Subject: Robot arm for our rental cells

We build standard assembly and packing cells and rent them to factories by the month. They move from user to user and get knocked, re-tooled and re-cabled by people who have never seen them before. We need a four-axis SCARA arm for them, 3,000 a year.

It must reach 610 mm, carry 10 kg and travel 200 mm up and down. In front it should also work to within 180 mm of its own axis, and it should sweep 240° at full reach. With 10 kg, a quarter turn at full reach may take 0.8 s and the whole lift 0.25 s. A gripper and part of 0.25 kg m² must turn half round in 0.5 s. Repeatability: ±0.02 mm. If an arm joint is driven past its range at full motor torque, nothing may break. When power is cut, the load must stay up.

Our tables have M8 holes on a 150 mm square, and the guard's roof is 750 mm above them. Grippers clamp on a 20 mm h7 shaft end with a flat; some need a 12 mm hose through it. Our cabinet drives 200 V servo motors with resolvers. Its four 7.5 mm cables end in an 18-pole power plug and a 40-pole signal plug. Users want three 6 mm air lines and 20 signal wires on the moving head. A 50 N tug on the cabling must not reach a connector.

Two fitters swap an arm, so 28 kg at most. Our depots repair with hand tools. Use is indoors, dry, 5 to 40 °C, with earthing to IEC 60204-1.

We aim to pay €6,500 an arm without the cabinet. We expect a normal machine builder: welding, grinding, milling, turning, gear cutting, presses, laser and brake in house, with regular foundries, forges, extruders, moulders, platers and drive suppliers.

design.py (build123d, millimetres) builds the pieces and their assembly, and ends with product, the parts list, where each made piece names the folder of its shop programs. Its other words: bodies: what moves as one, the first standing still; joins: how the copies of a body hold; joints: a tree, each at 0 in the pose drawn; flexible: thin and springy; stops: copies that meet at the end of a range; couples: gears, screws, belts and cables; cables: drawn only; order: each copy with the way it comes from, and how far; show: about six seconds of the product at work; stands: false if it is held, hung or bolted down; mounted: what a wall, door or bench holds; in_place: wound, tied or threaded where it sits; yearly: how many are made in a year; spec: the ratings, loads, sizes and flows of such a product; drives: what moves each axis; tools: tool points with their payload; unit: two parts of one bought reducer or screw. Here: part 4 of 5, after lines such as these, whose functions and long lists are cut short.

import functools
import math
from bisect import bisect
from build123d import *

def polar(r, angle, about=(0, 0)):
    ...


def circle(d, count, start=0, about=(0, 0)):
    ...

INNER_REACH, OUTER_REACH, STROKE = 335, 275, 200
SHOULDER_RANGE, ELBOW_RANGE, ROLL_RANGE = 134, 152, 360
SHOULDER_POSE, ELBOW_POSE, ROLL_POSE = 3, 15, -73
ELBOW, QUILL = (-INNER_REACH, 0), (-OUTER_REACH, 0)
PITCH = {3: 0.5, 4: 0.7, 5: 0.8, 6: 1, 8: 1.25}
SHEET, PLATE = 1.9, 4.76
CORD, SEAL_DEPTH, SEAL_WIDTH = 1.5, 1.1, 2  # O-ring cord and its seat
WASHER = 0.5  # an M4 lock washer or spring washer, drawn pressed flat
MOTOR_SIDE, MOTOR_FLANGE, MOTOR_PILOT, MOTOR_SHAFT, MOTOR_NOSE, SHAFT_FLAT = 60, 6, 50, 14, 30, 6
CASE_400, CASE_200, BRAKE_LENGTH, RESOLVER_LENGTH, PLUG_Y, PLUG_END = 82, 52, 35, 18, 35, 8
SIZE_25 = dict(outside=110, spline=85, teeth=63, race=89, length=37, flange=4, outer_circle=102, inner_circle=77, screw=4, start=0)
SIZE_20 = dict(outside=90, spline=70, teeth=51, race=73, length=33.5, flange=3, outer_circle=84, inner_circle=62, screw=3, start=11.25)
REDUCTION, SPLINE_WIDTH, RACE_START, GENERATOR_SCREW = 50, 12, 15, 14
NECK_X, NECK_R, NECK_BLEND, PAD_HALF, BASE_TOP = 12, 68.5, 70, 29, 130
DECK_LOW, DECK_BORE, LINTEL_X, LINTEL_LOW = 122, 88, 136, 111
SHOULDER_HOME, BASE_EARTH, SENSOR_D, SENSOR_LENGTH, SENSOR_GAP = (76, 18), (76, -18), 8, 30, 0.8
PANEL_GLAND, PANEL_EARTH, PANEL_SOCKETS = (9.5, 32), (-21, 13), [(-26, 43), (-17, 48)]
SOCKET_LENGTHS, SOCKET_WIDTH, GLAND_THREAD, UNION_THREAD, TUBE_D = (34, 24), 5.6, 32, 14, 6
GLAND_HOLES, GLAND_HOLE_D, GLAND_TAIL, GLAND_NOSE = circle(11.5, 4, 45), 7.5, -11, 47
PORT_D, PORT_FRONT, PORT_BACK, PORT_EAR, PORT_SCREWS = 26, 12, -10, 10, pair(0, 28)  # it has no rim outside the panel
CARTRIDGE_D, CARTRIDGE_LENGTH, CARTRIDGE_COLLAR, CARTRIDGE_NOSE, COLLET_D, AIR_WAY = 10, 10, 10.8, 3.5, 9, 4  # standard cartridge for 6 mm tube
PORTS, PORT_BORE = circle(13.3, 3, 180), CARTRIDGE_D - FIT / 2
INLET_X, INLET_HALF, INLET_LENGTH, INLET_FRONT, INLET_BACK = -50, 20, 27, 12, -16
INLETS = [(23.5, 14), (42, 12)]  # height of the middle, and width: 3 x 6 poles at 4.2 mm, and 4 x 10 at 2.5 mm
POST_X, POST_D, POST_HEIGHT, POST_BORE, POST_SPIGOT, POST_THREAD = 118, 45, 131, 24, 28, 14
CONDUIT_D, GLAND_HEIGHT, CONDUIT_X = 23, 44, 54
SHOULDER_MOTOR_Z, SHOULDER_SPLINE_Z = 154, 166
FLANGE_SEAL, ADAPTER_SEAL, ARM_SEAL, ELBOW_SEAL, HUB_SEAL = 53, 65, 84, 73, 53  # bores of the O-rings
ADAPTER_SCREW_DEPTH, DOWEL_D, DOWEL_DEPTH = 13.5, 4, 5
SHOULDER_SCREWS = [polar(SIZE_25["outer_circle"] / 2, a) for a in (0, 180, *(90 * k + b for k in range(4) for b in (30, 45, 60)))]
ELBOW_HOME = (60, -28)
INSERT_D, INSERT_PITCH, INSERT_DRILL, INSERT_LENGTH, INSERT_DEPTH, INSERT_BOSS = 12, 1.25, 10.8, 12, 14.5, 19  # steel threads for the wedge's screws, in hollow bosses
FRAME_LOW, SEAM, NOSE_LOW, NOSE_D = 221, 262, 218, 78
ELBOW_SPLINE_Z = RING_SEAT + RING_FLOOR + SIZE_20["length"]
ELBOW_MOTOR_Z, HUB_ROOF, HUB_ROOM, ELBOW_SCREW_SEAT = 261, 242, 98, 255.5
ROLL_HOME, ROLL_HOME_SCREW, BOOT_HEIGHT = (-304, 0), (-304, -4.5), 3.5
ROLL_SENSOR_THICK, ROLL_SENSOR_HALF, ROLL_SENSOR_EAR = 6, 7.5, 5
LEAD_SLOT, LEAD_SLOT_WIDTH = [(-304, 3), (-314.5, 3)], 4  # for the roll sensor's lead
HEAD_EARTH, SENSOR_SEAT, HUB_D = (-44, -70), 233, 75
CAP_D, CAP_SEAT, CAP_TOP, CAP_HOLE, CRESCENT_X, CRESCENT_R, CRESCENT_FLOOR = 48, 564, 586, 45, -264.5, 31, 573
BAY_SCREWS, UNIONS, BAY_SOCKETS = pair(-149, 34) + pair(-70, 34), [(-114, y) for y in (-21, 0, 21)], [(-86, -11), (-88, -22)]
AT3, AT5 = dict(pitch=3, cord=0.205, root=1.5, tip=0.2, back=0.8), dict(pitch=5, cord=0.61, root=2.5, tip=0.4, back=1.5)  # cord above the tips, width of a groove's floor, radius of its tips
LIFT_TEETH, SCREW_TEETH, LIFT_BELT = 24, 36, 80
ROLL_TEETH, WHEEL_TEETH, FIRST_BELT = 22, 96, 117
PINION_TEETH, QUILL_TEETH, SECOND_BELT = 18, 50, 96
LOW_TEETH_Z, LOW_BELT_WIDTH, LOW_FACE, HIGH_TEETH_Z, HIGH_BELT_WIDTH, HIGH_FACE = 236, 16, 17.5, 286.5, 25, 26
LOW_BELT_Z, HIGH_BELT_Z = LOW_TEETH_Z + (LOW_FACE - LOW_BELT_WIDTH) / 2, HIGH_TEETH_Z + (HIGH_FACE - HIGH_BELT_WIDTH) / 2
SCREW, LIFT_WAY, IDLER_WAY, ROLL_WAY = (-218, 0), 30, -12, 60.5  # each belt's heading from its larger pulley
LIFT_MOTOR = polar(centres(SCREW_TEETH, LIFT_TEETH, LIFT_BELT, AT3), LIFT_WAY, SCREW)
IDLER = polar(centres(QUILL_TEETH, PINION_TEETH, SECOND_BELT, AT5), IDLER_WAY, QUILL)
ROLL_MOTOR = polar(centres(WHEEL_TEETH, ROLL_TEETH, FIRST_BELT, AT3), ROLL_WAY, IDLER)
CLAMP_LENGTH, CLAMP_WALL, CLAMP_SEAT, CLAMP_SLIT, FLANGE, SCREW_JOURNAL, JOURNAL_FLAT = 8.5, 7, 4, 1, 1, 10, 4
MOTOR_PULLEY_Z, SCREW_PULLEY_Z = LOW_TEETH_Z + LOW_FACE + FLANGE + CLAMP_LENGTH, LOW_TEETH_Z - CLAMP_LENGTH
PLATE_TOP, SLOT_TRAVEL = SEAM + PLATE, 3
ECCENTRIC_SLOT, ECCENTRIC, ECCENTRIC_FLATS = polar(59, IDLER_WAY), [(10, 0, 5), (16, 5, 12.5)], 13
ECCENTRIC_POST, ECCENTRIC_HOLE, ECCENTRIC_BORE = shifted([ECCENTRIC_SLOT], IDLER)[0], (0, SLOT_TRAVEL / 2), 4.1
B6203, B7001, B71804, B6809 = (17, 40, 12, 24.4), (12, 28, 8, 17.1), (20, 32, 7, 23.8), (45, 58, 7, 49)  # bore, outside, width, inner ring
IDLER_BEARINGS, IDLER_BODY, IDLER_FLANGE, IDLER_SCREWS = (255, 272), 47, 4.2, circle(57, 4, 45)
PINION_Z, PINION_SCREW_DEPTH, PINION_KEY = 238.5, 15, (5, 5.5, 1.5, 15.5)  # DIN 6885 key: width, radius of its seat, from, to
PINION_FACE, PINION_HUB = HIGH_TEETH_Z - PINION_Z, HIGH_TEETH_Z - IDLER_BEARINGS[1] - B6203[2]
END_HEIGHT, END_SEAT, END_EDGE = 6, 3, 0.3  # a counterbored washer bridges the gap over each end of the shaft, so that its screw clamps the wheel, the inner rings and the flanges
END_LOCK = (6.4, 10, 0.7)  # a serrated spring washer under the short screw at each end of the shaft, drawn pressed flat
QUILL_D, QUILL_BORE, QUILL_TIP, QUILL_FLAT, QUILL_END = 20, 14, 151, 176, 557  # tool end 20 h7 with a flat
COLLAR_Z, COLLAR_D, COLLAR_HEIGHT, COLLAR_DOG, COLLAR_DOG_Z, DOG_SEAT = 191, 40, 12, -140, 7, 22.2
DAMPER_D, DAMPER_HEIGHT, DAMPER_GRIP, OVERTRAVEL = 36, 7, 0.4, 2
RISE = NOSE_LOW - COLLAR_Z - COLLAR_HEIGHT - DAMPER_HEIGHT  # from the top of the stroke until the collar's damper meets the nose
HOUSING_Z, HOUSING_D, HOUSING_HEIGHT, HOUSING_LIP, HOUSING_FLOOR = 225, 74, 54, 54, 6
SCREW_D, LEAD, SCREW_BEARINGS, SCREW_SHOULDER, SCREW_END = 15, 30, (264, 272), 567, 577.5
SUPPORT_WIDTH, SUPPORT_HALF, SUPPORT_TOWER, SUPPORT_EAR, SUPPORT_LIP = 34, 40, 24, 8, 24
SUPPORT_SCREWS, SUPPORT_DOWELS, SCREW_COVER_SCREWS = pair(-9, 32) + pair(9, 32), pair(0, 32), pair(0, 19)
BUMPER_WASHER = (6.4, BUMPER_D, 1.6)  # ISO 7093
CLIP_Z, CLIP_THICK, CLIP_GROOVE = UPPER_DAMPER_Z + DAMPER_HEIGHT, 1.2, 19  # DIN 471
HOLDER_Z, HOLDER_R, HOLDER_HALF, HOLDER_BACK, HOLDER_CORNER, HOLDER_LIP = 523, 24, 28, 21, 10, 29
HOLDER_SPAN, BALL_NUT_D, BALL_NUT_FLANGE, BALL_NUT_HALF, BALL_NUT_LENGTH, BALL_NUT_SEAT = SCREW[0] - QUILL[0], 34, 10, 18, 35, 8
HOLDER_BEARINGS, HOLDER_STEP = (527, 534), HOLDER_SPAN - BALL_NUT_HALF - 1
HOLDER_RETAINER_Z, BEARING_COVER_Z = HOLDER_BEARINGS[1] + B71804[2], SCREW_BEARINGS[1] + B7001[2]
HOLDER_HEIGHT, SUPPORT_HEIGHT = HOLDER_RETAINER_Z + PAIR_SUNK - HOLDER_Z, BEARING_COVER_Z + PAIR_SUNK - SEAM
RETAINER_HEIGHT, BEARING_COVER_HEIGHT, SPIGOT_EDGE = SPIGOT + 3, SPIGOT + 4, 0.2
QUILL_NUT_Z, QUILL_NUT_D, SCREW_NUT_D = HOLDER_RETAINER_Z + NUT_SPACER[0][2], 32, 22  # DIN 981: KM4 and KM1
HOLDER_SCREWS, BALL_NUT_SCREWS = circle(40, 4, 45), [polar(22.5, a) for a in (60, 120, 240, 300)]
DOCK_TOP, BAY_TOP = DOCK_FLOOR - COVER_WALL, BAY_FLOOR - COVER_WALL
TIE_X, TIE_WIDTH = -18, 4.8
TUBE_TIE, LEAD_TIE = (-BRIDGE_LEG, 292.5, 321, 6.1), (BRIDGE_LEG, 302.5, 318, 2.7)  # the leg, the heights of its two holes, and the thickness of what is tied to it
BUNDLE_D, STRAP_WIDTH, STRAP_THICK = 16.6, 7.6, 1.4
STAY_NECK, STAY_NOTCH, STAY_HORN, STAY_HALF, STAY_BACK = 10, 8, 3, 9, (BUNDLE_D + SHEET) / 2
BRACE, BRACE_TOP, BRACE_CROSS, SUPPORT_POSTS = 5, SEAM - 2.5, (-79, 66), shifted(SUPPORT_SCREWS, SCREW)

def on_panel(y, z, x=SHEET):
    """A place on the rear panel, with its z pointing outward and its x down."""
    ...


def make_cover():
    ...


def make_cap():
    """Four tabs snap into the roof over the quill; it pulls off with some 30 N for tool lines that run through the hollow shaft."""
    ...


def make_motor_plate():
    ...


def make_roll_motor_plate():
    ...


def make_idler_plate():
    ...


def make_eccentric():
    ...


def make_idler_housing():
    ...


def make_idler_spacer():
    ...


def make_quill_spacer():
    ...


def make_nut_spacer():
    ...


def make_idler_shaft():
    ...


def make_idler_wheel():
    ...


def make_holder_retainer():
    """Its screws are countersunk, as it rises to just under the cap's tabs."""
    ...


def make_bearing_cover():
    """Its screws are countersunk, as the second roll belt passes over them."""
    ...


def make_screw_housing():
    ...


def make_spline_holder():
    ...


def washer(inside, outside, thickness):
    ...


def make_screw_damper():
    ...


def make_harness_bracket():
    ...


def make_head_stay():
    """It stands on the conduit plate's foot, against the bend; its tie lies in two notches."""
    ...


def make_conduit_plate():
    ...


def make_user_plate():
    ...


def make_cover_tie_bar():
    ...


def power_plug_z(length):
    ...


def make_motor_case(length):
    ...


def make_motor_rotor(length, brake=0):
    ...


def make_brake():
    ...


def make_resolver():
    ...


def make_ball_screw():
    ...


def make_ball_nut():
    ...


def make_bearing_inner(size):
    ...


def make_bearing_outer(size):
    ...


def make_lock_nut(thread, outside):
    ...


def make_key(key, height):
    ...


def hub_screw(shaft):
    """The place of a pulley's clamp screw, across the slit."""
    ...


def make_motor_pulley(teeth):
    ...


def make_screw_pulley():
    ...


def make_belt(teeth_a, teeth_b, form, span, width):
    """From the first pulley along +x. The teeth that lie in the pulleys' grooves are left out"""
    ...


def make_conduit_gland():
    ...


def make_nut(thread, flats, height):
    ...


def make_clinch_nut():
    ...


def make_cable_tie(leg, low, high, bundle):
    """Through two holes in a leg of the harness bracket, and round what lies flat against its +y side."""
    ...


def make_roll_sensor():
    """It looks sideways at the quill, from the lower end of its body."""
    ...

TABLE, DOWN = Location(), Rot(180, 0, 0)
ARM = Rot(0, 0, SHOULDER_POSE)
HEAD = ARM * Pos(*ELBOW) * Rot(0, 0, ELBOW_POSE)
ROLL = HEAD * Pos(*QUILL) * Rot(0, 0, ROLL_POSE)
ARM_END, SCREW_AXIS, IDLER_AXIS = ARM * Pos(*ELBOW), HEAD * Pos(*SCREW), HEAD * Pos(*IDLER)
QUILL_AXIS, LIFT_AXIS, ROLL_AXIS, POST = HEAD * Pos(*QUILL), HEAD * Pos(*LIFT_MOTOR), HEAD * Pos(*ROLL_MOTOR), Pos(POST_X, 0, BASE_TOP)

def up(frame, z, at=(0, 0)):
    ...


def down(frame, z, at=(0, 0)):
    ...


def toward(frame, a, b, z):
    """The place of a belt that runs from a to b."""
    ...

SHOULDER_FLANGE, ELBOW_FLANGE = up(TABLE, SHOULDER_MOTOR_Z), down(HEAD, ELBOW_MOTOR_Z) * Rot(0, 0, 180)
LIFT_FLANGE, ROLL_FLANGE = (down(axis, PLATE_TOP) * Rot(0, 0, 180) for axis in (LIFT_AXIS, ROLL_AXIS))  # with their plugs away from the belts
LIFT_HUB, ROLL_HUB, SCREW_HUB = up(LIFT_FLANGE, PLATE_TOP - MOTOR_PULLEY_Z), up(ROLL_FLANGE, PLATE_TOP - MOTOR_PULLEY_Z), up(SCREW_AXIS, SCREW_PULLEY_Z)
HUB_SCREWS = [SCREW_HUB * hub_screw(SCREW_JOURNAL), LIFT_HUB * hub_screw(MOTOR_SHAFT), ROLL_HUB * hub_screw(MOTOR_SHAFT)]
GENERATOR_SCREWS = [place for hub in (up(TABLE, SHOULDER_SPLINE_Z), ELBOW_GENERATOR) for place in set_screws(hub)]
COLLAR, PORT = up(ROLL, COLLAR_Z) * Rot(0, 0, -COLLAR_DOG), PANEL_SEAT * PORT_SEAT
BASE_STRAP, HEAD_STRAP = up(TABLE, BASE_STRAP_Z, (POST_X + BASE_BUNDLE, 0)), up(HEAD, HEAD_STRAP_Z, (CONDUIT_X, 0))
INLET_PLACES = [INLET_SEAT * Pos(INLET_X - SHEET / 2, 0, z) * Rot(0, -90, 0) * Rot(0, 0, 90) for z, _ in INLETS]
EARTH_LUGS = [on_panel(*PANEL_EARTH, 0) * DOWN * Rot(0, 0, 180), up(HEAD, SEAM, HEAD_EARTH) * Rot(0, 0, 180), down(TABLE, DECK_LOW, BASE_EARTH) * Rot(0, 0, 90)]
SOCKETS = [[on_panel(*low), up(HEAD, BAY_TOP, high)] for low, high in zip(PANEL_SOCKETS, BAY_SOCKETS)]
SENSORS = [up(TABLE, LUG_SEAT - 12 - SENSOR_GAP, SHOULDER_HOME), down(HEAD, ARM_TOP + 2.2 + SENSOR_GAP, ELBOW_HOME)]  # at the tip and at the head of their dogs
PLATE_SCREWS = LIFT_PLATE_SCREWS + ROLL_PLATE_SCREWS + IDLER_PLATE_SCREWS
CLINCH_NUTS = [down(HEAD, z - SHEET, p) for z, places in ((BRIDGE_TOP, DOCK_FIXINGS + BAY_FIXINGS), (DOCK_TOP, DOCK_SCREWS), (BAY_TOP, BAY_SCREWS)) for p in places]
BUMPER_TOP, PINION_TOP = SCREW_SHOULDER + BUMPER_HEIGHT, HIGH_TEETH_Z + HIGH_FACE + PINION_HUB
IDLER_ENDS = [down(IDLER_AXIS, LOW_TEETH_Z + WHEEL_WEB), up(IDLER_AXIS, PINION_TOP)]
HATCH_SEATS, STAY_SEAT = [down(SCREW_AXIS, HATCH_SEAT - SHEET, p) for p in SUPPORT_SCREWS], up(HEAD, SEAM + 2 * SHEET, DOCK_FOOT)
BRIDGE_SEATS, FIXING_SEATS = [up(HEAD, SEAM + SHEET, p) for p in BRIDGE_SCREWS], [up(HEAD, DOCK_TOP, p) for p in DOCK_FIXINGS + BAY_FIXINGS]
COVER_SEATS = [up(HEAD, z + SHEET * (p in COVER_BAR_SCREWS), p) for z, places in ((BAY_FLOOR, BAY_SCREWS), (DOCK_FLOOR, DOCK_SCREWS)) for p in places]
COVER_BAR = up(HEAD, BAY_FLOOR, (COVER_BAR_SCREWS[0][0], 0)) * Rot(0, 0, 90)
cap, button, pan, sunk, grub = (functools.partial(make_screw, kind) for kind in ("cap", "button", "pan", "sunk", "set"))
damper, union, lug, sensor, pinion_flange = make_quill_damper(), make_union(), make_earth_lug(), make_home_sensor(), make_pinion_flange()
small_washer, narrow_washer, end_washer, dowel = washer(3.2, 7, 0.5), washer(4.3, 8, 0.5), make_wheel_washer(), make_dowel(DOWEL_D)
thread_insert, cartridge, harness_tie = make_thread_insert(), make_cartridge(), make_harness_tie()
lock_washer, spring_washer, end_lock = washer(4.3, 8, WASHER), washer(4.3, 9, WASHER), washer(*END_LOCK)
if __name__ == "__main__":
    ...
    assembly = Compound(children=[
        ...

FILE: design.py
        up(ROLL, CLIP_Z + CLIP_THICK) * make_quill_spacer(),  # Quill spacer-1
        up(ROLL, HOLDER_RETAINER_Z) * make_nut_spacer(),  # Nut spacer-1
        up(ROLL, QUILL_NUT_Z) * make_lock_nut(QUILL_D, QUILL_NUT_D),  # Quill lock nut-1
        up(HEAD, NOSE_LOW, ROLL_HOME) * make_roll_sensor(),  # Roll sensor-1
        down(HEAD, NOSE_LOW - ROLL_SENSOR_EAR, ROLL_HOME_SCREW) * cap(3, 10),  # Sensor screw-1

        up(QUILL_AXIS, HOLDER_Z) * make_spline_holder(),  # Spline holder-1
        *[up(QUILL_AXIS, z) * make_bearing_outer(B71804) for z in HOLDER_BEARINGS],  # Holder bearing outer
        *[up(ROLL, z) * make_bearing_inner(B71804) for z in HOLDER_BEARINGS],  # Holder bearing inner
        up(QUILL_AXIS, HOLDER_RETAINER_Z) * make_holder_retainer(),  # Holder retainer-1
        *[up(QUILL_AXIS, HOLDER_RETAINER_Z + RETAINER_HEIGHT, p) * sunk(3, 10) for p in HOLDER_SCREWS],  # Holder screw
        up(SCREW_AXIS, HOLDER_Z + BALL_NUT_SEAT) * make_ball_nut(),  # Ball nut-1
        *[up(SCREW_AXIS, HOLDER_Z + HOLDER_HEIGHT, p) * cap(5, 20) for p in BALL_NUT_SCREWS],  # Ball nut screw
        SCREW_HUB * make_ball_screw(),  # Ball screw-1
        up(SCREW_AXIS, SCREW_SHOULDER) * make_screw_damper(),  # Screw damper-1
        up(SCREW_AXIS, BUMPER_TOP) * washer(*BUMPER_WASHER),  # Damper washer-1
        up(SCREW_AXIS, BUMPER_TOP + BUMPER_WASHER[2]) * make_nut(6, 10, 3),  # Damper nut-1
        *[up(SCREW_AXIS, SEAM - DOWEL_DEPTH, p) * dowel for p in SUPPORT_DOWELS],  # Support dowel
        up(SCREW_AXIS, SEAM) * make_screw_housing(),  # Screw housing-1
        *[up(SCREW_AXIS, SEAM + SUPPORT_EAR, p) * cap(4, 16) for p in SUPPORT_SCREWS],  # Support screw
        *[up(SCREW_AXIS, z) * make_bearing_outer(B7001) for z in SCREW_BEARINGS],  # Screw bearing outer
        *[up(SCREW_AXIS, z) * make_bearing_inner(B7001) for z in SCREW_BEARINGS],  # Screw bearing inner
        up(SCREW_AXIS, BEARING_COVER_Z) * make_bearing_cover(),  # Bearing cover-1
        *[up(SCREW_AXIS, BEARING_COVER_Z + BEARING_COVER_HEIGHT, p) * sunk(3, 10) for p in SCREW_COVER_SCREWS],  # Bearing cover screw
        down(SCREW_AXIS, SCREW_BEARINGS[0]) * make_lock_nut(B7001[0], SCREW_NUT_D),  # Screw lock nut-1
        SCREW_HUB * make_screw_pulley(),  # Screw pulley-1
        *[place * cap(3, 12) for place in HUB_SCREWS],  # Hub screw

        up(LIFT_AXIS, SEAM) * make_motor_plate(),  # Motor plate-1
        up(ROLL_AXIS, SEAM) * make_roll_motor_plate(),  # Roll motor plate-1
        *[up(HEAD, PLATE_TOP, p) * narrow_washer for p in PLATE_SCREWS],  # Plate washer
        *[up(HEAD, PLATE_TOP + 0.5, p) * cap(4, 12) for p in PLATE_SCREWS],  # Plate screw
        LIFT_FLANGE * make_motor_case(CASE_200),  # Lift stator-1
        LIFT_FLANGE * make_motor_rotor(CASE_200, BRAKE_LENGTH),  # Lift rotor-1
        up(LIFT_FLANGE, -CASE_200) * make_brake(),  # Lift brake-1
        up(LIFT_FLANGE, -CASE_200 - BRAKE_LENGTH) * make_resolver(),  # Lift resolver-1
        LIFT_HUB * make_motor_pulley(LIFT_TEETH),  # Lift pulley-1
        toward(HEAD, SCREW, LIFT_MOTOR, LOW_BELT_Z) * make_belt(SCREW_TEETH, LIFT_TEETH, AT3, math.dist(SCREW, LIFT_MOTOR), LOW_BELT_WIDTH),  # Lift belt-1

        ROLL_FLANGE * make_motor_case(CASE_200),  # Roll stator-1
        ROLL_FLANGE * make_motor_rotor(CASE_200),  # Roll rotor-1
        up(ROLL_FLANGE, -CASE_200) * make_resolver(),  # Roll resolver-1
        ROLL_HUB * make_motor_pulley(ROLL_TEETH),  # Roll pulley-1
        toward(HEAD, IDLER, ROLL_MOTOR, LOW_BELT_Z) * make_belt(WHEEL_TEETH, ROLL_TEETH, AT3, math.dist(IDLER, ROLL_MOTOR), LOW_BELT_WIDTH),  # First roll belt-1
        toward(HEAD, QUILL, IDLER, HIGH_BELT_Z) * make_belt(QUILL_TEETH, PINION_TEETH, AT5, math.dist(QUILL, IDLER), HIGH_BELT_WIDTH),  # Second roll belt-1
        up(IDLER_AXIS, SEAM) * make_idler_plate(),  # Idler plate-1
        up(HEAD, SEAM, ECCENTRIC_POST) * Rot(0, 0, IDLER_WAY) * Pos(0, -ECCENTRIC_HOLE[1]) * make_eccentric(),  # Eccentric-1
        up(HEAD, SEAM + ECCENTRIC[1][2], ECCENTRIC_POST) * cap(4, 20),  # Eccentric screw-1
        up(IDLER_AXIS, PLATE_TOP) * make_idler_housing(),  # Idler housing-1
        *[up(IDLER_AXIS, PLATE_TOP + IDLER_FLANGE, p) * cap(4, 10) for p in IDLER_SCREWS],  # Idler screw
        *[up(IDLER_AXIS, z) * make_bearing_outer(B6203) for z in IDLER_BEARINGS],  # Idler bearing outer
        *[up(IDLER_AXIS, z) * make_bearing_inner(B6203) for z in IDLER_BEARINGS],  # Idler bearing inner
        up(IDLER_AXIS, IDLER_BEARINGS[0] + B6203[2]) * make_idler_spacer(),  # Idler spacer-1
        up(IDLER_AXIS, PINION_Z) * make_idler_shaft(),  # Idler shaft-1
        up(IDLER_AXIS, PINION_Z) * make_key(PINION_KEY, 5),  # Idler key-1
        up(IDLER_AXIS, LOW_TEETH_Z) * make_idler_wheel(),  # Idler wheel-1
        *[place * pinion_flange for place in (up(IDLER_AXIS, HIGH_TEETH_Z - PINION_HUB), down(IDLER_AXIS, PINION_TOP))],  # Pinion flange
        *[place * end_washer for place in IDLER_ENDS],  # Wheel washer
        *[up(place, END_SEAT) * end_lock for place in IDLER_ENDS],  # Wheel lock washer
        *[up(place, END_SEAT + END_LOCK[2]) * cap(6, 16) for place in IDLER_ENDS],  # Wheel screw

        HEAD * make_harness_bracket(),  # Harness bracket-1
        *[place * make_clinch_nut() for place in CLINCH_NUTS],  # Clinch nut
        *[seat * lock_washer for seat in BRIDGE_SEATS],  # Bracket washer
        *[up(seat, WASHER) * cap(4, 10) for seat in BRIDGE_SEATS],  # Bracket screw
        *[seat * lock_washer for seat in FIXING_SEATS],  # Harness plate washer
        *[up(seat, WASHER) * cap(4, 10) for seat in FIXING_SEATS],  # Harness plate screw
        HEAD * make_cable_tie(*TUBE_TIE),  # Cable tie-1
        HEAD * make_cable_tie(*LEAD_TIE),  # Lead tie-1
        HEAD * make_conduit_plate(),  # Conduit plate-1
        HEAD * make_head_stay(),  # Head stay-1
        STAY_SEAT * lock_washer,  # Stay washer-1
        up(STAY_SEAT, WASHER) * cap(4, 12),  # Stay screw-1
        HEAD_STRAP * harness_tie,  # Head tie-1
        up(HEAD, DOCK_TOP, (CONDUIT_X, 0)) * make_conduit_gland(),  # Conduit gland-2
        up(HEAD, DOCK_TOP - SHEET - 5, (CONDUIT_X, 0)) * Rot(0, 0, 30) * make_nut(GLAND_THREAD, 36, 5),  # Gland nut-2
        HEAD * make_user_plate(),  # User plate-1
        *[up(HEAD, BAY_TOP, p) * union for p in UNIONS],  # Union
        *[up(HEAD, BAY_TOP - SHEET - 4, p) * make_nut(UNION_THREAD, 17, 4) for p in UNIONS],  # Union nut
        HEAD * make_cover(),  # Cover-1
        *[seat * spring_washer for seat in COVER_SEATS],  # Cover spring washer
        *[up(seat, WASHER) * pan(4, 8) for seat in COVER_SEATS[2:]],  # Cover screw
        COVER_BAR * make_cover_tie_bar(),  # Cover tie bar-1
        *[up(seat, WASHER) * pan(4, 10) for seat in COVER_SEATS[:2]],  # Tie bar screw
        up(QUILL_AXIS, CAP_SEAT) * make_cap(),  # Cap-1
    ])


# Product

Z, UNDER = [0, 0, 1], [0, 0, -1]
ALLOY, STEEL, SHEET_STEEL, CASTING = "aluminium 6061-T6", "steel C45", "steel DC01", "aluminium A380"
SHOULDER_MOTOR = "AC servo motor 400 W 200 V, 1.27 N m, 60 mm flange, with resolver and shaft oil seal"
SMALL_MOTOR = "AC servo motor 200 W 200 V, 0.64 N m, 60 mm flange, with resolver"
ELBOW_MOTOR = SMALL_MOTOR + " and shaft oil seal"
BRAKE_MOTOR = "AC servo motor 200 W 200 V, 0.64 N m, 60 mm flange, with resolver and 24 V spring-applied brake of 1.27 N m"
SHOULDER_UNIT, ELBOW_UNIT = (f"strain wave reducer unit, size {size}, {REDUCTION}:1, hat type with crossed-roller bearing and Oldham coupling" for size in (25, 20))
BALL_SCREW, BALL_SPLINE = f"ground ball screw {SCREW_D} x {LEAD} with flanged nut, ends to order", f"hollow ball spline {QUILL_D} mm with preloaded flanged nut, tracks through the upper end, ends and flange to order"
SCREW_PAIR, HOLDER_PAIR = (f"angular contact ball bearing {size}, matched for a preloaded back-to-back pair" for size in ("7001, 12 x 28 x 8", "71804, 20 x 32 x 7"))


def point(frame, *xyz):
    return [round(v, 3) for v in (frame * Pos(*xyz)).position]


def way(frame, *xyz):
    return [round(v, 5) for v in ((frame * Pos(*xyz)).position - frame.position).normalized()]


def one(*names):
    return [f"{name}-1" for name in names]


def many(name, last, first=1):
    return [f"{name}-{k}" for k in range(first, last + 1)]


def thread(male, d, pitch, a, b):
    return {"male": male, "d": d, "pitch": pitch, "from": list(a), "to": list(b)}


def tapped(size, at, z0, z1):
    return [thread(False, size, PITCH[size], (*p, z0), (*p, z1)) for p in at]


def axial(male, d, pitch, z0, z1):
    return [thread(male, d, pitch, (0, 0, z0), (0, 0, z1))]


def made(name, material, finish, threads=()):
    return {name: {"folder": name.lower().replace(" ", "_"), "material": material, "finish": finish, **({"threads": threads} if threads else {})}}


def bought(name, what, finish, grams, material="steel", threads=()):
    return {name: {"bought": what, "finish": finish, "material": material, "grams": grams, **({"threads": list(threads)} if threads else {})}}


def standard(what, *names, finish="blackened steel"):
    return {name: {"bought": what, "finish": finish} for name in names}


def motor(joint, what, stator, rotor):
    return {**bought(f"{joint} stator", what, "black paint", stator), **bought(f"{joint} rotor", what, "steel", rotor), **bought(f"{joint} resolver", what, "black plastic", 100, "PA6")}


def reducer(joint, what, size, grams, outer_threads=()):
    spline = tapped(size["screw"], circle(size["inner_circle"], 16, size["start"]), 0, SPLINE_WIDTH - 2)
    hub = [thread(False, 4, PITCH[4], (*polar(MOTOR_SHAFT / 2, a), GENERATOR_SCREW), (*polar(13, a), GENERATOR_SCREW)) for a in (0, 90)]
    parts = zip(("circular spline", "bearing inner", "bearing outer", "flexspline", "wave generator"), grams, (spline, (), outer_threads, (), hub))
    return {name: row for part, weight, threads in parts for name, row in bought(f"{joint} {part}", what, "steel", weight, threads=threads).items()}


def pulley(name, teeth, shaft, grams, flanged=""):
    screw = hub_screw(shaft)
    what = f"timing pulley AT3, {teeth} teeth, for a {LOW_BELT_WIDTH} mm belt, steel, without backlash, {flanged}with clamp hub and {shaft} mm D bore"
    return bought(name, what, "blackened steel", grams, threads=[thread(False, 3, PITCH[3], point(screw, 0, 0, -CLAMP_SEAT - CLAMP_SLIT / 2), point(screw, 0, 0, -13))])


def belt(name, teeth, form, width, grams):
    return bought(name, f"timing belt {width} AT{form['pitch']}/{teeth * form['pitch']}, high-power grade, polyurethane with steel cords", "black rubber", grams, "rubber")


def hinge(name, on, frame, z, **more):
    return {"name": name, "type": "hinge", "on": on, "moves": more.pop("moves", name), "at": point(frame, 0, 0, z), "axis": Z, **more}


def put(copies, side=None, travel=30):
    return {"put": [copies] if isinstance(copies, str) else copies, **({"from": side, "travel": travel} if side else {})}


def rings(name, k):
    return [f"{name} bearing inner-{k}", f"{name} bearing outer-{k}"]


def screwed_in(name, places, first=1):
    return [put(f"{name}-{k}", way(place, 0, 0, 1), 12) for k, place in enumerate(places, first)]


def locked(name, side, last, first=1, travel=30):
    """Screws, one by one, each on its lock washer."""
    return [put(f"{name} {part}-{k}", side, travel) for k in range(first, last + 1) for part in ("washer", "screw")]


def tensioned(first, last, *tensioner):
    """The screws that clamp a plate once its belt is taut."""
    return [*(put(copy, Z) for copy in tensioner), put(many("Plate washer", last, first), Z), put(many("Plate screw", last, first), Z)]


def clamped_on(joint, k):
    """A pulley, pushed home on its shaft, and the screw of its hub."""
    return [put(f"{joint} pulley-1", UNDER), put(f"Hub screw-{k}", way(HUB_SCREWS[k - 1], 0, 0, 1), 20)]


def sideways(length, heading):
    """A level move in the head."""
    return [round(length * v, 3) for v in way(HEAD, *polar(1, heading), 0)]


def motor_unit(joint, plate, first_screw, hub, more=(), then=()):
    """A motor on its plate, with its pulley."""
    return {"group": f"{joint} motor", "steps": [
        put(plate), put(one(f"{joint} stator", f"{joint} rotor", f"{joint} resolver", *more), Z, 40), put(many("Motor screw", first_screw + 3, first_screw), Z, 110), *clamped_on(joint, hub), *then]}


def via(body, frame, *stations):
    """Stations of x, y, z and the heading there, in a body's own frame."""
    return [[body, point(frame, *row[:3]), way(frame, *row[3:])] for row in stations]


def arch(u=0, v=0):
    """The way through the conduit, u toward the outside of the arch and v to its side."""
    return [*via("base", TABLE, (POST_X + u, v, BASE_TOP + POST_HEIGHT + GLAND_HEIGHT, 0, 0, 1), (POST_X + u, v, 385, 0, 0, 1)),
            *via("inner arm", ARM, (-130, 6 + v, 651 + u, -1, 0, 0), (-241 - 0.75 * u, 12 + v, 603 + 0.65 * u, -0.65, 0.04, -0.75)),
            *via("head", HEAD, (CONDUIT_X - u, v, 470, 0, 0, -1), (CONDUIT_X - u, v, DOCK_TOP + GLAND_HEIGHT, 0, 0, -1))]


def lead(d, colour, *through):
    return {"d": d, "finish": f"{colour} plastic", "through": [station for part in through for station in part]}


def incoming(k, hole, u):
    """One of the controller's cables, through its hole in the gland to the plug in a socket."""
    return via("base", on_panel(*PANEL_GLAND), (*hole, GLAND_NOSE, 0, 0, -1), (*hole, GLAND_TAIL, 0, 0, -1)) + via("base", INLET_PLACES[k], (u, (-3, 2.2)[k], INLET_BACK, 0, 0, 1))


def pin(k, u):
    """A lead's start in the power socket or the signal socket."""
    return via("base", INLET_PLACES[k], (u, 0, INLET_FRONT, 0, 0, 1))


def rising(k, u):
    """Out of a socket, and up between it and the shoulder motor."""
    bend = (16, 12)[k]
    return pin(k, u) + via("base", INLET_PLACES[k], (u, -bend, INLET_FRONT + bend, 0, -1, 0), (u, INLETS[k][0] - 60, INLET_FRONT + bend, 0, -1, 0))

def trunk(u, v):
    """Through the base's tie, up the post, through the conduit, and down through the head's tie."""
    ends = (-STAY_NOTCH / 2, STAY_NOTCH / 2)
    return via("base", BASE_STRAP, *[(u, v, z, 0, 0, 1) for z in ends]) + arch(u, v) + via("head", HEAD_STRAP, *[(-u, v, -z, 0, 0, -1) for z in ends])


def from_controller(k, u, place):
    return rising(k, u) + via("base", TABLE, (88, 2 + u / 2, 86 + 3 * k, 1, 0, 0.2)) + trunk(*LEAD_PLACES[place])


def lane(tie, z, d):
    """Round the elbow motor and forward along a leg of the harness bracket, where a tie draws the leads flat."""
    side, y = math.copysign(1, tie[0]), tie[0] + SHEET / 2 + d / 2 + 0.05
    return via("head", HEAD, (42, 31 * side, z - 20, -1, 1.2 * side, 0.5), (12, y, z, -1, 0, 0), (TIE_X - 6 if side > 0 else -42, y, z, -1, 0, 0))


def outboard(z, *stations):
    """Along the outer side of the roll and lift motors, which stand between it and the belts."""
    return via("head", HEAD, *[(x, ROLL_MOTOR[1] + PLUG_Y, z, -1, 0, 0) for x in stations])


def plugged(body, flange, z, side=-1):
    """A lead's end in the side of a motor's plug."""
    return via(body, flange, (side * PLUG_END, PLUG_Y, z, -side, 0, 0))


def on_lug(k):
    return via(("base", "head", "base")[k], EARTH_LUGS[k], (8.5, 0, 8, 0, 0, -1))


def backward(stations):
    return [[body, at, [-v for v in heading]] for body, at, heading in stations[::-1]]


POWER_D, RESOLVER_D, BRAKE_D, SENSOR_LEAD_D, EARTH_D, USER_D = 2.6, 2.6, 1.8, 1.5, 1.8, 3.5
# In the harness the tubes touch each other, and the leads fill the hollows between them, each against the tie
TUBE_PLACES = [(u, -v) for u, v in circle(7, 3)]
LEAD_PLACES = [polar((BUNDLE_D - d) / 2, angle) for d, angle in ((POWER_D, 32), (POWER_D, 53), (BRAKE_D, 71), (RESOLVER_D, 89), (RESOLVER_D, 151), (RESOLVER_D, 172), (POWER_D, 193),
                                                               (SENSOR_LEAD_D, 235), (USER_D, 285), (USER_D, 315), (SENSOR_LEAD_D, 336), (EARTH_D, 349))]
RESOLVER_PLUG = -CASE_200 - RESOLVER_LENGTH / 2
# The roll sensor's lead lies on the braces along the wall of the outer arm, under the motor plates, and drops in front of the spline housing
NOSE_WAY = via("head", HEAD, (-46, 66, 285, -2, 3, -3), (-52, 73.5, 272, -1, 1, -2), *[(x, y, BRACE_TOP + 1.1, -1, -slope, 0) for x, y, slope in (
    (-72, 78, -0.1), (-105, 79.5, 0), (-135, 79.3, 0.05), (-178, 74, 0.15), (-220, 65.5, 0.3), (-255, 54.5, 0.4), (-286, 39.5, 0.65))]) + via(
    "head", QUILL_AXIS, (-28, 27, 254, -1, -1, -0.9), (-37.2, 13, 240, -1, -3, -3)) + via(
    "head", HEAD, (*LEAD_SLOT[1], 231.5, 0, -0.3, -1), (-309, LEAD_SLOT[1][1], 226.5, 1, 0, -0.1), (*LEAD_SLOT[0], NOSE_LOW + BOOT_HEIGHT, 0, 0, -1))

product = {
    "name": "Four-axis SCARA robot, 610 mm reach",
    "yearly": 3000,
    "pieces": {
        **made("Base", CASTING, "white paint", [thread(False, SENSOR_D, 1, (*SHOULDER_HOME, DECK_LOW), (*SHOULDER_HOME, BASE_TOP))]), **made("Inner arm", CASTING, "white paint"),
        **made("Outer arm", CASTING, "white paint", [thread(False, SENSOR_D, 1, (*ELBOW_HOME, FRAME_LOW), (*ELBOW_HOME, SENSOR_SEAT))]),
        **made("Cover", "ABS", "white plastic"), **made("Cap", "ABS", "white plastic"), **made("Stop pad", "TPU", "black plastic"),
        **made("Floor plate", SHEET_STEEL, "zinc steel"), **made("Rear panel", SHEET_STEEL, "zinc steel"), **made("Gland keeper", SHEET_STEEL, "blackened steel"),
        **made("Harness bracket", SHEET_STEEL, "zinc steel"), **made("Conduit plate", SHEET_STEEL, "zinc steel"), **made("User plate", SHEET_STEEL, "zinc steel"),
        **made("Spline retainer", SHEET_STEEL, "zinc steel"), **made("Holder retainer", STEEL, "blackened steel"), **made("Bearing cover", ALLOY, "aluminium"),
        **made("Motor plate", "mild steel S235", "zinc steel"), **made("Idler plate", "mild steel S235", "zinc steel"), **made("Stop block", "mild steel S235", "blackened steel"),
        **made("Post", "mild steel S235", "black paint"), **made("Shoulder adapter", STEEL, "blackened steel"), **made("Elbow ring", STEEL, "blackened steel"),
        **made("Spline housing", STEEL, "blackened steel"), **made("Spline sleeve", STEEL, "steel"), **made("Spline spacer", STEEL, "steel"), **made("Spline holder", ALLOY, "aluminium"),
        **made("Collar", STEEL, "chrome", [thread(False, 3, PITCH[3], *[(*polar(d / 2, COLLAR_DOG), COLLAR_DOG_Z) for d in (COLLAR_D, QUILL_D)])]),
        **made("Quill damper", "rubber NBR", "black rubber"), **made("Screw damper", "rubber NBR", "black rubber"),
        **made("Screw housing", ALLOY, "aluminium"), **made("Idler housing", ALLOY, "aluminium"), **made("Idler shaft", STEEL, "steel"), **made("Idler spacer", STEEL, "steel"),
        **made("Idler wheel", ALLOY, "aluminium"), **made("Quill pulley", ALLOY, "aluminium"), **made("Pinion flange", STEEL, "steel"),
        **made("Eccentric", STEEL, "blackened steel"), **made("Quill spacer", STEEL, "steel"),
        **made("Lower cover", SHEET_STEEL, "white paint"), **made("Harness bush", "rubber NBR", "black rubber"), **made("Socket bracket", SHEET_STEEL, "zinc steel"),
        **made("Roll motor plate", "mild steel S235", "zinc steel"), **made("Elbow stop block", "mild steel S235", "blackened steel"), **made("Elbow stop pad", "TPU", "black plastic"),
        **made("Nut spacer", STEEL, "steel"), **made("Tube port", ALLOY, "black anodised aluminium"), **made("Base stay", SHEET_STEEL, "zinc steel"), **made("Head stay", SHEET_STEEL, "zinc steel"),
        **made("Wheel washer", STEEL, "steel"), **made("Panel tie bar", SHEET_STEEL, "zinc steel"), **made("Cover tie bar", SHEET_STEEL, "zinc steel"),

        **motor("Shoulder", SHOULDER_MOTOR, 1000, 380), **motor("Elbow", ELBOW_MOTOR, 620, 230), **motor("Roll", SMALL_MOTOR, 620, 230),
        **motor("Lift", BRAKE_MOTOR, 620, 280), **bought("Lift brake", BRAKE_MOTOR, "black paint", 400),
        **reducer("Shoulder", SHOULDER_UNIT, SIZE_25, (210, 380, 410, 160, 150), tapped(5, SHOULDER_SCREWS, RACE_START, SIZE_25["length"] - SIZE_25["flange"])),
        **reducer("Elbow", ELBOW_UNIT, SIZE_20, (150, 240, 230, 90, 100)),
        **bought("Ball screw", BALL_SCREW, "steel", 410, threads=axial(True, B7001[0], 1, LOW_TEETH_Z + LOW_FACE - SCREW_PULLEY_Z, SCREW_BEARINGS[0] + 1 - SCREW_PULLEY_Z)
                 + axial(True, 6, PITCH[6], BUMPER_TOP - SCREW_PULLEY_Z, SCREW_END - SCREW_PULLEY_Z)),
        **bought("Ball nut", BALL_SCREW, "steel", 250, threads=tapped(5, BALL_NUT_SCREWS, -BALL_NUT_FLANGE, 0)),
        **bought("Spline shaft", BALL_SPLINE, "chrome", 470, threads=axial(True, QUILL_D, 1, QUILL_NUT_Z - 2 - QUILL_TIP, QUILL_END - QUILL_TIP)),
        **bought("Spline nut", BALL_SPLINE, "steel", 320),
        **bought("Spline bearing inner", "thin ball bearing 6809, 45 x 58 x 7", "steel", 15), **bought("Spline bearing outer", "thin ball bearing 6809, 45 x 58 x 7", "steel", 25),
        **bought("Holder bearing inner", HOLDER_PAIR, "steel", 6), **bought("Holder bearing outer", HOLDER_PAIR, "steel", 11),
        **bought("Screw bearing inner", SCREW_PAIR, "steel", 8), **bought("Screw bearing outer", SCREW_PAIR, "steel", 14),
        "Wave washer": {"bought": "bearing preload wave washer for a 58 mm bore, 0.6 thick, 3.2 free, 90 N at 2", "finish": "blackened steel", "material": "spring steel", "grams": 2, "flexible": True},
        **standard("BEARING 6203", "Idler bearing inner", "Idler bearing outer", finish="steel"),
        **bought("Quill lock nut", "self-locking bearing nut M20x1, size KM4, 32 across", "blackened steel", 28, threads=axial(False, QUILL_D, 1, 0, 8)),
        "Quill circlip": {"bought": "circlip DIN 471 20 x 1.2", "finish": "blackened steel", "material": "spring steel", "grams": 1.3, "flexible": True},
        **bought("Screw lock nut", "self-locking bearing nut M12x1, size KM1, 22 across", "blackened steel", 15, threads=axial(False, B7001[0], 1, 0, 8)),
        **bought("Stop insert", "key-locking threaded insert M6, extra heavy, M12x1.25 outside, 12 long", "steel", 7,
                 threads=axial(True, INSERT_D, INSERT_PITCH, 0, INSERT_LENGTH) + axial(False, 6, PITCH[6], 0, INSERT_LENGTH)),
        **bought("Idler key", "parallel key DIN 6885 A 5 x 5 x 14", "steel", 2.5),
        **belt("Lift belt", LIFT_BELT, AT3, LOW_BELT_WIDTH, 9), **belt("First roll belt", FIRST_BELT, AT3, LOW_BELT_WIDTH, 13), **belt("Second roll belt", SECOND_BELT, AT5, HIGH_BELT_WIDTH, 41),
        **pulley("Lift pulley", LIFT_TEETH, MOTOR_SHAFT, 59, "flanged, "), **pulley("Roll pulley", ROLL_TEETH, MOTOR_SHAFT, 50, "flanged, "), **pulley("Screw pulley", SCREW_TEETH, SCREW_JOURNAL, 125),

        **bought("Controller connector", "cable gland M32 with an insert for four 7.5 mm cables", "black plastic", 60, "PA6", axial(True, GLAND_THREAD, 1.5, GLAND_TAIL, 0)),
        **bought("Power socket", "keyed power input socket for panels, with plug, 18 poles, 250 V 9 A", "white plastic", 14, "PA6"),
        **bought("Signal socket", "keyed signal input socket for panels, with plug, 40 poles, 30 V 2 A", "black plastic", 12, "PA6"),
        **bought("Conduit gland", "swivel conduit gland M32 for 23 mm conduit, with a flat on its thread", "black plastic", 45, "PA6", axial(True, GLAND_THREAD, 1.5, -12, 0)),
        **bought("Gland nut", "gland lock nut M32x1.5", "nickel", 12, "brass", axial(False, GLAND_THREAD, 1.5, 0, 5)),
        **bought("Port cartridge", "press-in push-in cartridge for 6 mm tube, with collet and seals, for a 10 mm bore, 10 bar", "black plastic", 2, "brass"),
        **bought("Union", "bulkhead push-in union for 6 mm tube, M14x1", "nickel", 22, "brass", axial(True, UNION_THREAD, 1, -15, 0)),
        **bought("Union nut", "union lock nut M14x1", "nickel", 3, "brass", axial(False, UNION_THREAD, 1, 0, 4)),
        **bought("Long socket", "keyed panel socket, 11 poles, 30 V 1.5 A", "black plastic", 4, "PA6"),
        **bought("Short socket", "keyed panel socket, 9 poles, 30 V 1.5 A", "black plastic", 3, "PA6"),
        **bought("Earth lug", "ring terminal M4", "tin", 1, "copper"), **bought("Earth washer", "toothed lock washer DIN 6798 M4", "zinc steel", 0.2),
        **{name: {"bought": "cable tie 4.8 x 200", "finish": "white plastic", "material": "PA6", "grams": 1, "flexible": True} for name in ("Cable tie", "Lead tie")},
        **{name: {"bought": "heavy cable tie 7.6 x 150, 530 N", "finish": "white plastic", "material": "PA6", "grams": 2, "flexible": True} for name in ("Base tie", "Head tie")},
        **bought("Home sensor", "inductive proximity sensor M8x1, 24 V, 2 mm", "nickel", 12, "brass", axial(True, SENSOR_D, 1, -SENSOR_LENGTH, 0)),
        **bought("Roll sensor", "inductive proximity sensor, side-sensing block with lead boot, 24 V, 2 mm", "light grey plastic", 5, "PA6"),
        **bought("Damper washer", "washer ISO 7093 M6", "zinc steel", 2.8),
        **bought("Plate washer", "washer ISO 7092 M4", "zinc steel", 0.2), **bought("Plug seal", "sealing washer DIN 7603 A 6 x 10", "copper", 0.4, "copper"),
        **{f"{name} washer": {"bought": "toothed lock washer DIN 6798 J M4", "finish": "zinc steel", "material": "steel", "grams": 0.2}
           for name in ("Floor", "Panel", "Port", "Lower cover", "Bracket", "Harness plate", "Stay")},
        **bought("Wheel lock washer", "serrated conical lock washer M6, 6.4 x 10 x 0.7", "blackened steel", 0.3), **standard("DIN137 M4", "Cover spring washer", finish="zinc steel"),

        **standard("ISO4762 M3x8", "Retainer screw"), **standard("ISO4762 M3x12", "Elbow spline screw", "Hub screw"),
        **standard("ISO4762 M3x10", "Sensor screw"), **standard("ISO4762 M3x10", "Roll dog", finish="zinc steel"), **standard("ISO4035 M3", "Dog nut", finish="zinc steel"),
        **standard("ISO4762 M3x25", "Pulley screw"), **standard("ISO4762 M3x30", "Elbow screw"), **standard("ISO7089 M3", "Elbow washer"),
        **standard("ISO4762 M4x10", "Bracket screw", "Harness plate screw", "Idler screw"), **standard("ISO4762 M4x12", "Motor screw", "Plate screw", "Housing screw", "Stay screw"),
        **standard("ISO4762 M4x16", "Post screw", "Support screw"), **standard("ISO4762 M4x16", "Collar screw", finish="zinc steel"), **standard("ISO4762 M4x20", "Shoulder spline screw", "Eccentric screw"),
        **standard("ISO4762 M5x20", "Adapter screw", "Ball nut screw"), **standard("ISO4762 M6x16", "Wheel screw", "Stop screw"),
        **standard("ISO4762 M5x20", "Arm screw", finish="zinc steel"), **standard("ISO4762 M6x12", "Shoulder dog", finish="zinc steel"),
        **standard("ISO7380 M3x10", "Keeper screw"), **standard("ISO10642 M3x10", "Bearing cover screw", "Holder screw"),
        **standard("ISO7380 M4x8", "Floor screw", "Lower cover screw", "Elbow dog", finish="zinc steel"), **standard("ISO7380 M6x8", "Grease plug", finish="zinc steel"),
        **standard("ISO7045 M4x10", "Panel screw", "Tie bar screw", finish="zinc steel"),
        **standard("ISO7045 M4x8", "Port screw", "Cover screw", "Earth screw", finish="zinc steel"),
        **standard("ISO4026 M4x6", "Generator screw"),
        **standard("ISO4032 M4", "Earth nut", finish="zinc steel"), **standard("ISO4035 M6", "Damper nut", finish="zinc steel"), **standard("ISO4035 M8x1", "Sensor nut", finish="zinc steel"),
        **standard("ISO2338 4x10", "Adapter dowel", "Support dowel", finish="steel"), **standard("ISO2338 3x20", "Sleeve dowel", finish="steel"), **standard("CLINCH M4", "Clinch nut", finish="zinc steel"),
        **standard(f"ORING {MOTOR_PILOT}x{CORD}", "Motor O-ring", finish="black rubber"), **standard(f"ORING {ADAPTER_SEAL}x{CORD}", "Adapter O-ring", finish="black rubber"),
        **standard(f"ORING {ARM_SEAL}x{CORD}", "Arm O-ring", finish="black rubber"), **standard(f"ORING {ELBOW_SEAL}x{CORD}", "Elbow O-ring", finish="black rubber"),
        **standard(f"ORING {HUB_SEAL}x{CORD}", "Hub O-ring", finish="black rubber"), **standard(f"ORING {FLANGE_SEAL}x{CORD}", "Flange O-ring", finish="black rubber"),
    },
    "bodies": {
        "base": one("Base"),
        "shoulder rotor": one("Shoulder rotor", "Shoulder wave generator") + many("Generator screw", 2),
        "inner arm": one("Inner arm", "Shoulder bearing outer", "Shoulder flexspline", "Arm O-ring", "Plug seal", "Grease plug", "Shoulder dog", "Elbow dog", "Stop block", "Stop pad", "Elbow ring", "Elbow O-ring",
                         "Elbow flexspline", "Elbow bearing outer") + many("Arm screw", 14) + many("Stop insert", 3) + many("Stop screw", 3) + many("Elbow washer", 12) + many("Elbow screw", 12),
        "elbow rotor": one("Elbow rotor", "Elbow wave generator") + many("Generator screw", 4, 3),
        "head": one("Outer arm", "Elbow bearing inner", "Elbow circular spline", "Elbow stator", "Elbow resolver", "Spline housing", "Spline retainer", "Roll sensor", "Sensor screw", "Screw housing",
                    "Bearing cover", "Lift stator", "Lift brake", "Lift resolver", "Lift belt", "Roll stator", "Roll resolver", "First roll belt", "Second roll belt", "Idler plate", "Idler housing",
                    "Harness bracket", "Cable tie", "Conduit plate", "User plate", "Cover", "Cap", "Lower cover", "Hub O-ring", "Wave washer", "Motor O-ring",
                    "Elbow stop block", "Elbow stop pad", "Motor plate", "Roll motor plate", "Eccentric", "Eccentric screw", "Lead tie", "Head stay", "Stay screw", "Head tie")
        + [f"{name}-2" for name in ("Home sensor", "Sensor nut", "Earth lug", "Earth washer", "Earth screw", "Long socket", "Short socket", "Conduit gland", "Gland nut")]
        + many("Motor screw", 16, 5) + many("Stop screw", 6, 4) + many("Elbow spline screw", 16) + many("Housing screw", 4) + many("Spline bearing outer", 2) + many("Retainer screw", 4)
        + many("Support screw", 4) + many("Screw bearing outer", 2) + many("Bearing cover screw", 2) + many("Support dowel", 2) + many("Plate screw", 10) + many("Idler screw", 4)
        + many("Idler bearing outer", 2) + many("Bracket screw", 4) + many("Harness plate screw", 4) + many("Union", 3) + many("Union nut", 3) + many("Cover screw", 6) + one("Cover tie bar") + many("Tie bar screw", 2)
        + many("Lower cover screw", 4) + many("Plate washer", 10) + many("Clinch nut", 12)
        + many("Lower cover washer", 4) + many("Bracket washer", 4) + many("Harness plate washer", 4) + one("Stay washer") + many("Cover spring washer", 8),
        "holder": one("Spline holder", "Holder retainer", "Ball nut") + many("Holder bearing outer", 2) + many("Holder screw", 4) + many("Ball nut screw", 4),
        "quill": one("Spline shaft", "Collar", "Collar screw", "Roll dog", "Dog nut", "Quill circlip", "Quill spacer", "Nut spacer", "Quill lock nut") + many("Quill damper", 2) + many("Holder bearing inner", 2),
        "ball screw": one("Ball screw", "Screw damper", "Damper washer", "Damper nut", "Screw lock nut", "Screw pulley", "Hub screw") + many("Screw bearing inner", 2),
        "lift rotor": one("Lift rotor", "Lift pulley") + ["Hub screw-2"],
        "spline nut": one("Spline nut", "Spline sleeve", "Sleeve dowel", "Spline spacer", "Quill pulley") + many("Spline bearing inner", 2) + many("Pulley screw", 6),
        "idler": one("Idler shaft", "Idler key", "Idler spacer", "Idler wheel") + [copy for name in ("Pinion flange", "Wheel washer", "Wheel lock washer", "Wheel screw", "Idler bearing inner") for copy in many(name, 2)],
        "roll rotor": one("Roll rotor", "Roll pulley") + ["Hub screw-3"],
    },
    "joins": [
        ["Adapter dowel-1", "Base-1", "press"], ["Sleeve dowel-1", "Quill pulley-1", "press"], ["Harness bush-1", "Base-1", "press"],
        *[[pin_, "Outer arm-1", "press"] for pin_ in many("Support dowel", 2)],
        *[[nut, plate, "press"] for k, plate in enumerate(one("Harness bracket", "Conduit plate", "User plate")) for nut in many("Clinch nut", 4 * k + 4, 4 * k + 1)],
        *[[insert, "Tube port-1", "press"] for insert in many("Port cartridge", 6)], ["Base tie-1", "Base stay-1", "tie"], ["Head tie-1", "Head stay-1", "tie"],
        ["Cap-1", "Cover-1", "snap"], ["Collar-1", "Spline shaft-1", "clamp"], *[[tie_, "Harness bracket-1", "tie"] for tie_ in one("Cable tie", "Lead tie")],
        ["Lift pulley-1", "Lift rotor-1", "clamp"], ["Roll pulley-1", "Roll rotor-1", "clamp"], ["Screw pulley-1", "Ball screw-1", "clamp"],
        ["Stop pad-1", "Stop block-1", "overmould"], ["Elbow stop pad-1", "Elbow stop block-1", "overmould"], *[[socket, "Socket bracket-1", "snap"] for socket in one("Power socket", "Signal socket")],
        *[[ring_, "Idler housing-1", "press"] for ring_ in many("Idler bearing outer", 2)],
        *[[ring_, "Spline shaft-1", "press"] for ring_ in many("Quill damper", 2)],
        *[[f"{kind} socket-{k + 1}", plate, "snap"] for kind in ("Long", "Short") for k, plate in enumerate(one("Rear panel", "User plate"))],
    ],
    # Shoulder, elbow and roll have the controller's ranges; the lift has its 200 mm, with 8 mm more to the upper damper and 2 mm to the lower
    "joints": [
        hinge("shoulder", "base", TABLE, SHOULDER_SPLINE_Z + 24, moves="inner arm", range=[-SHOULDER_RANGE - SHOULDER_POSE, SHOULDER_RANGE - SHOULDER_POSE]),
        hinge("elbow", "inner arm", HEAD, ELBOW_SPLINE_Z - 23, moves="head", range=[-ELBOW_RANGE - ELBOW_POSE, ELBOW_RANGE - ELBOW_POSE]),
        {"name": "lift", "type": "slide", "on": "head", "moves": "holder", "at": point(QUILL_AXIS, 0, 0, HOLDER_BEARINGS[1]), "axis": Z, "range": [-STROKE - OVERTRAVEL, RISE]},
        hinge("roll", "holder", QUILL_AXIS, HOLDER_BEARINGS[1], moves="quill", range=[-ROLL_RANGE, ROLL_RANGE]),
        hinge("shoulder rotor", "base", TABLE, SHOULDER_MOTOR_Z), hinge("elbow rotor", "head", HEAD, ELBOW_MOTOR_Z),
        hinge("ball screw", "head", SCREW_AXIS, SCREW_BEARINGS[1]), hinge("lift rotor", "head", LIFT_AXIS, PLATE_TOP),
        hinge("spline nut", "head", QUILL_AXIS, HOUSING_Z + HOUSING_HEIGHT / 2), hinge("idler", "head", IDLER_AXIS, PLATE_TOP), hinge("roll rotor", "head", ROLL_AXIS, PLATE_TOP),
    ],
    "stops": [
        {"joint": "lift", "at": RISE, "between": one("Quill damper", "Outer arm")},
        {"joint": "lift", "at": -STROKE - OVERTRAVEL, "between": ["Quill damper-2", "Quill pulley-1"]},
    ],
    "couples": [
        {"follows": "shoulder rotor", "drive": "shoulder", "ratio": -REDUCTION, "between": one("Shoulder wave generator", "Shoulder flexspline"), "unit": True},
        {"follows": "elbow rotor", "drive": "elbow", "ratio": REDUCTION, "between": one("Elbow wave generator", "Elbow flexspline"), "unit": True},
        {"follows": "ball screw", "drive": "lift", "ratio": -360 / LEAD, "between": one("Ball screw", "Ball nut"), "unit": True},
        {"follows": "lift rotor", "drive": "ball screw", "between": one("Lift pulley", "Screw pulley"), "belt": "Lift belt-1"},
        {"follows": "spline nut", "drive": "roll", "ratio": 1, "between": one("Spline nut", "Spline shaft"), "unit": True},
        {"follows": "idler", "drive": "spline nut", "between": one("Idler shaft", "Quill pulley"), "belt": "Second roll belt-1"},
        {"follows": "roll rotor", "drive": "idler", "between": one("Roll pulley", "Idler wheel"), "belt": "First roll belt-1"},
    ],
    # Shoulder and elbow: 50:1 at 80%, with the peak held to what the reducer bears. Lift: 20 mm a motor turn, with 110 N to hold; its brake holds 400 N. Roll: 12.1:1 at 90%
    # With 10 kg the controller holds the lift's acceleration to 2 g, which tilts the shoulder's bearing with 249 N m of the 258 allowed
    # Each home sensor or its dog is set by a thread. The roll is homed with the quill run up to its stop, where the dog's head passes 1 mm in front of the sensor, and the collar 6 mm
    # The head's motors lose some 35 W in service, which leaves through the aluminium outer arm and the cover's skin
    "drives": [
        {"joint": "shoulder", "by": one("Shoulder stator", "Shoulder rotor"), "rated": 51, "peak": 127, "speed": 490},
        {"joint": "elbow", "by": one("Elbow stator", "Elbow rotor"), "rated": 25, "peak": 73, "speed": 710},
        {"joint": "lift", "by": one("Lift stator", "Lift rotor"), "rated": 180, "peak": 540, "speed": 2000, "brake": True},
        {"joint": "roll", "by": one("Roll stator", "Roll rotor"), "rated": 6.9, "peak": 20, "speed": 2600},
    ],
    "tools": [{"on": "Spline shaft-1", "at": point(QUILL_AXIS, 0, 0, QUILL_TIP), "payload_kg": 10}],
    # Supply: the controller cabinet, 1,700 VA from 200 to 230 V, holds the four servo amplifiers and resolver converters. Its four cables pass the rear gland and plug in behind the panel.
    #   200 V three-phase from the amplifiers, by the power socket (17 of 18 poles): shoulder 2.6 A (7.8 A peak) on four 0.5 mm2 cores; elbow, lift and roll 1.5 A (4.5 A peak), each on four 0.25 mm2 ETFE cores
    #   7 V resolver excitation, 50 mA each, from the converters: one shielded lead of three pairs to each resolver, by the signal socket (39 of 40 poles, with what follows)
    #   24 V 1 A from the controller: the brake output (0.3 A, one pair), and three home inputs with their sensors (10 mA each, three cores)
    #   The controller's two-channel stop circuit cuts the amplifiers' power and the brake output, so the brake closes. The arm has no stop button or fan of its own.
    #   The controller holds the mains fuse and each amplifier's overcurrent trip. Its 3.5 m cables are drawn only from the gland inward
    #   Earth: 0.75 mm2 from the power socket to the rear panel's terminal, on to the base's and to the outer arm's; each motor has its own core. User lines: 20 wires of 0.2 mm2 (30 V 1.5 A) and three 6 mm air tubes, panel to panel
    # The first entry is the conduit, 20 mm inside, which turns freely in both glands and is filled to 46%. The last three are the air tubes. All are listed as cables, with their plugs drawn as part of the sockets
    "cables": [
        lead(CONDUIT_D, "black", arch()),
        *[lead(GLAND_HOLE_D - 0.1, "black", incoming(k, hole, u)) for hole, (k, u) in zip(GLAND_HOLES, ((0, 5), (1, 5), (1, -5), (0, -5)))],
        lead(4, "black", pin(0, -11), via("base", TABLE, (33, 10, 39, -0.2, 1, 1.2), (29, 35, 66, -0.3, 0.2, 1)), plugged("base", SHOULDER_FLANGE, power_plug_z(CASE_400), 1)),
        lead(RESOLVER_D, "grey", pin(1, -11), via("base", TABLE, (29, 30, 50, -1, 0.5, 1)), plugged("base", SHOULDER_FLANGE, -CASE_400 - RESOLVER_LENGTH / 2, 1)),
        lead(SENSOR_LEAD_D, "grey", rising(1, -8.5), via("base", TABLE, (60, 18, 76, 1, 0, 0.3)), via("base", SENSORS[0], (0, 0, -SENSOR_LENGTH - 3, 0, 0, 1))),
        lead(EARTH_D, "green", pin(0, 11), via("base", TABLE, (42, -12, 21, 0, -1, -0.2), (62, -22, 17, 1, 0, 0)), on_lug(0)),
        lead(EARTH_D, "green", backward(on_lug(0)), via("base", TABLE, (76, -30, 50, 0, 0, 1)), on_lug(2)),
        lead(POWER_D, "black", from_controller(0, -4, 1), via("head", HEAD, (38, 27, 296, -1, 1, 0)), plugged("head", ELBOW_FLANGE, power_plug_z(CASE_200))),
        lead(RESOLVER_D, "grey", from_controller(1, -6, 4), via("head", HEAD, (45, 24, 302, -1, 1.3, 0.5)), plugged("head", ELBOW_FLANGE, RESOLVER_PLUG)),
        lead(SENSOR_LEAD_D, "grey", from_controller(1, 9, 10), via("head", SENSORS[1], (0, 0, -SENSOR_LENGTH - 3, 0, 0, 1))),
        lead(POWER_D, "black", from_controller(0, 0, 0), lane(LEAD_TIE, 308.8, POWER_D), outboard(317, -62, -105), plugged("head", LIFT_FLANGE, power_plug_z(CASE_200))),
        lead(BRAKE_D, "black", from_controller(1, -3, 2), lane(LEAD_TIE, 313.8, BRAKE_D), outboard(337, -72), plugged("head", LIFT_FLANGE, -CASE_200 - BRAKE_LENGTH / 2)),
        lead(RESOLVER_D, "grey", from_controller(1, 0, 3), lane(LEAD_TIE, 316.1, RESOLVER_D), outboard(345, -76), plugged("head", LIFT_FLANGE, RESOLVER_PLUG - BRAKE_LENGTH)),
        lead(POWER_D, "black", from_controller(0, 4, 6), lane(LEAD_TIE, 306.1, POWER_D), outboard(PLATE_TOP - power_plug_z(CASE_200), -62), plugged("head", ROLL_FLANGE, power_plug_z(CASE_200))),
        lead(RESOLVER_D, "grey", from_controller(1, 3, 5), lane(LEAD_TIE, 311.5, RESOLVER_D), plugged("head", ROLL_FLANGE, RESOLVER_PLUG)),
        lead(SENSOR_LEAD_D, "grey", from_controller(1, 6, 7), lane(LEAD_TIE, 303.9, SENSOR_LEAD_D), NOSE_WAY),
        lead(EARTH_D, "green", backward(on_lug(2)), via("base", TABLE, (93, -14, 98, 1, 1, 0)), trunk(*LEAD_PLACES[11]), lane(TUBE_TIE, 294, EARTH_D), via("head", HEAD, (-52.5, -59, 286, 0, -1, -0.5)), on_lug(1)),
        *[lead(USER_D, "grey", via("base", low, (0, 0, -12, 0, 0, -1)), via("base", TABLE, (86, y, 72, 0, 0, 1)), trunk(*place), lane(TUBE_TIE, z, USER_D), via("head", high, (0, 0, -12, 0, 0, 1)))
          for (low, high), place, y, z in zip(SOCKETS, LEAD_PLACES[8:], (-22, -16), (315, 318.6))],
        *[lead(TUBE_D, colour, via("base", PORT, (*port, PORT_BACK + CARTRIDGE_LENGTH - 1, 0, 0, -1), (*port, PORT_BACK - CARTRIDGE_NOSE, 0, 0, -1)), trunk(*place), lane(TUBE_TIE, z, TUBE_D), via("head", HEAD, *over, (*union_, BAY_TOP - 17, 0, 0, 1), (*union_, BAY_TOP - 8, 0, 0, 1)))
          for colour, port, place, union_, z, over in zip(("black", "red", "blue"), PORTS, TUBE_PLACES, UNIONS, (310.2, 304.1, 298),
                                                          ([(-92, -32, 331, -2, 0.6, 1)], [(-90, -16, 327, -1, 0.8, 0.8)], [(-74, -22, 314, -1, 1, 0.6), (-98, 5, 330, -1, 1, 0.7)]))],
    ],
    # The other screws clamp metal, and go in with medium thread locker; both reducers are greased before they are closed
    # The belts are closed loops, and go in slack: the first roll belt with the idler's wheel, the lift belt with its motor's pulley, and the second roll belt from above, before the pinion's
    # upper flange and the holder. Each second pulley is lowered into its loop. All are drawn taut last, the idler plate first, as it moves both roll belts
    # The harness is drawn through post and conduit with its contacts crimped on; these are then pushed into their housings, through the rear opening and under the cover, so that a lead can be changed alone
    # It is tied to the base's stay before the rear panel goes on, and to the head's stay last, with slack left in the conduit
    "order": [
        put("Base-1"), put("Adapter dowel-1", Z),
        {"group": "shoulder drive", "steps": [
            put("Shoulder adapter-1"), put("Flange O-ring-1", UNDER, 40), put(one("Shoulder stator", "Shoulder rotor", "Shoulder resolver"), UNDER, 65), put(many("Motor screw", 4), UNDER, 110),
            put("Shoulder wave generator-1", Z), *screwed_in("Generator screw", GENERATOR_SCREWS[:2]), put("Adapter O-ring-1", Z),
            put(one("Shoulder circular spline", "Shoulder bearing inner", "Shoulder bearing outer", "Shoulder flexspline"), Z), put(many("Shoulder spline screw", 10), UNDER, 125)]},
        put("@shoulder drive", Z, 90), put(many("Adapter screw", 7), UNDER, 145), put("Home sensor-1", UNDER, 135), put("Sensor nut-1", UNDER, 125),
        *[put(f"Earth {part}-3", UNDER, 135) for part in ("lug", "washer", "screw")],
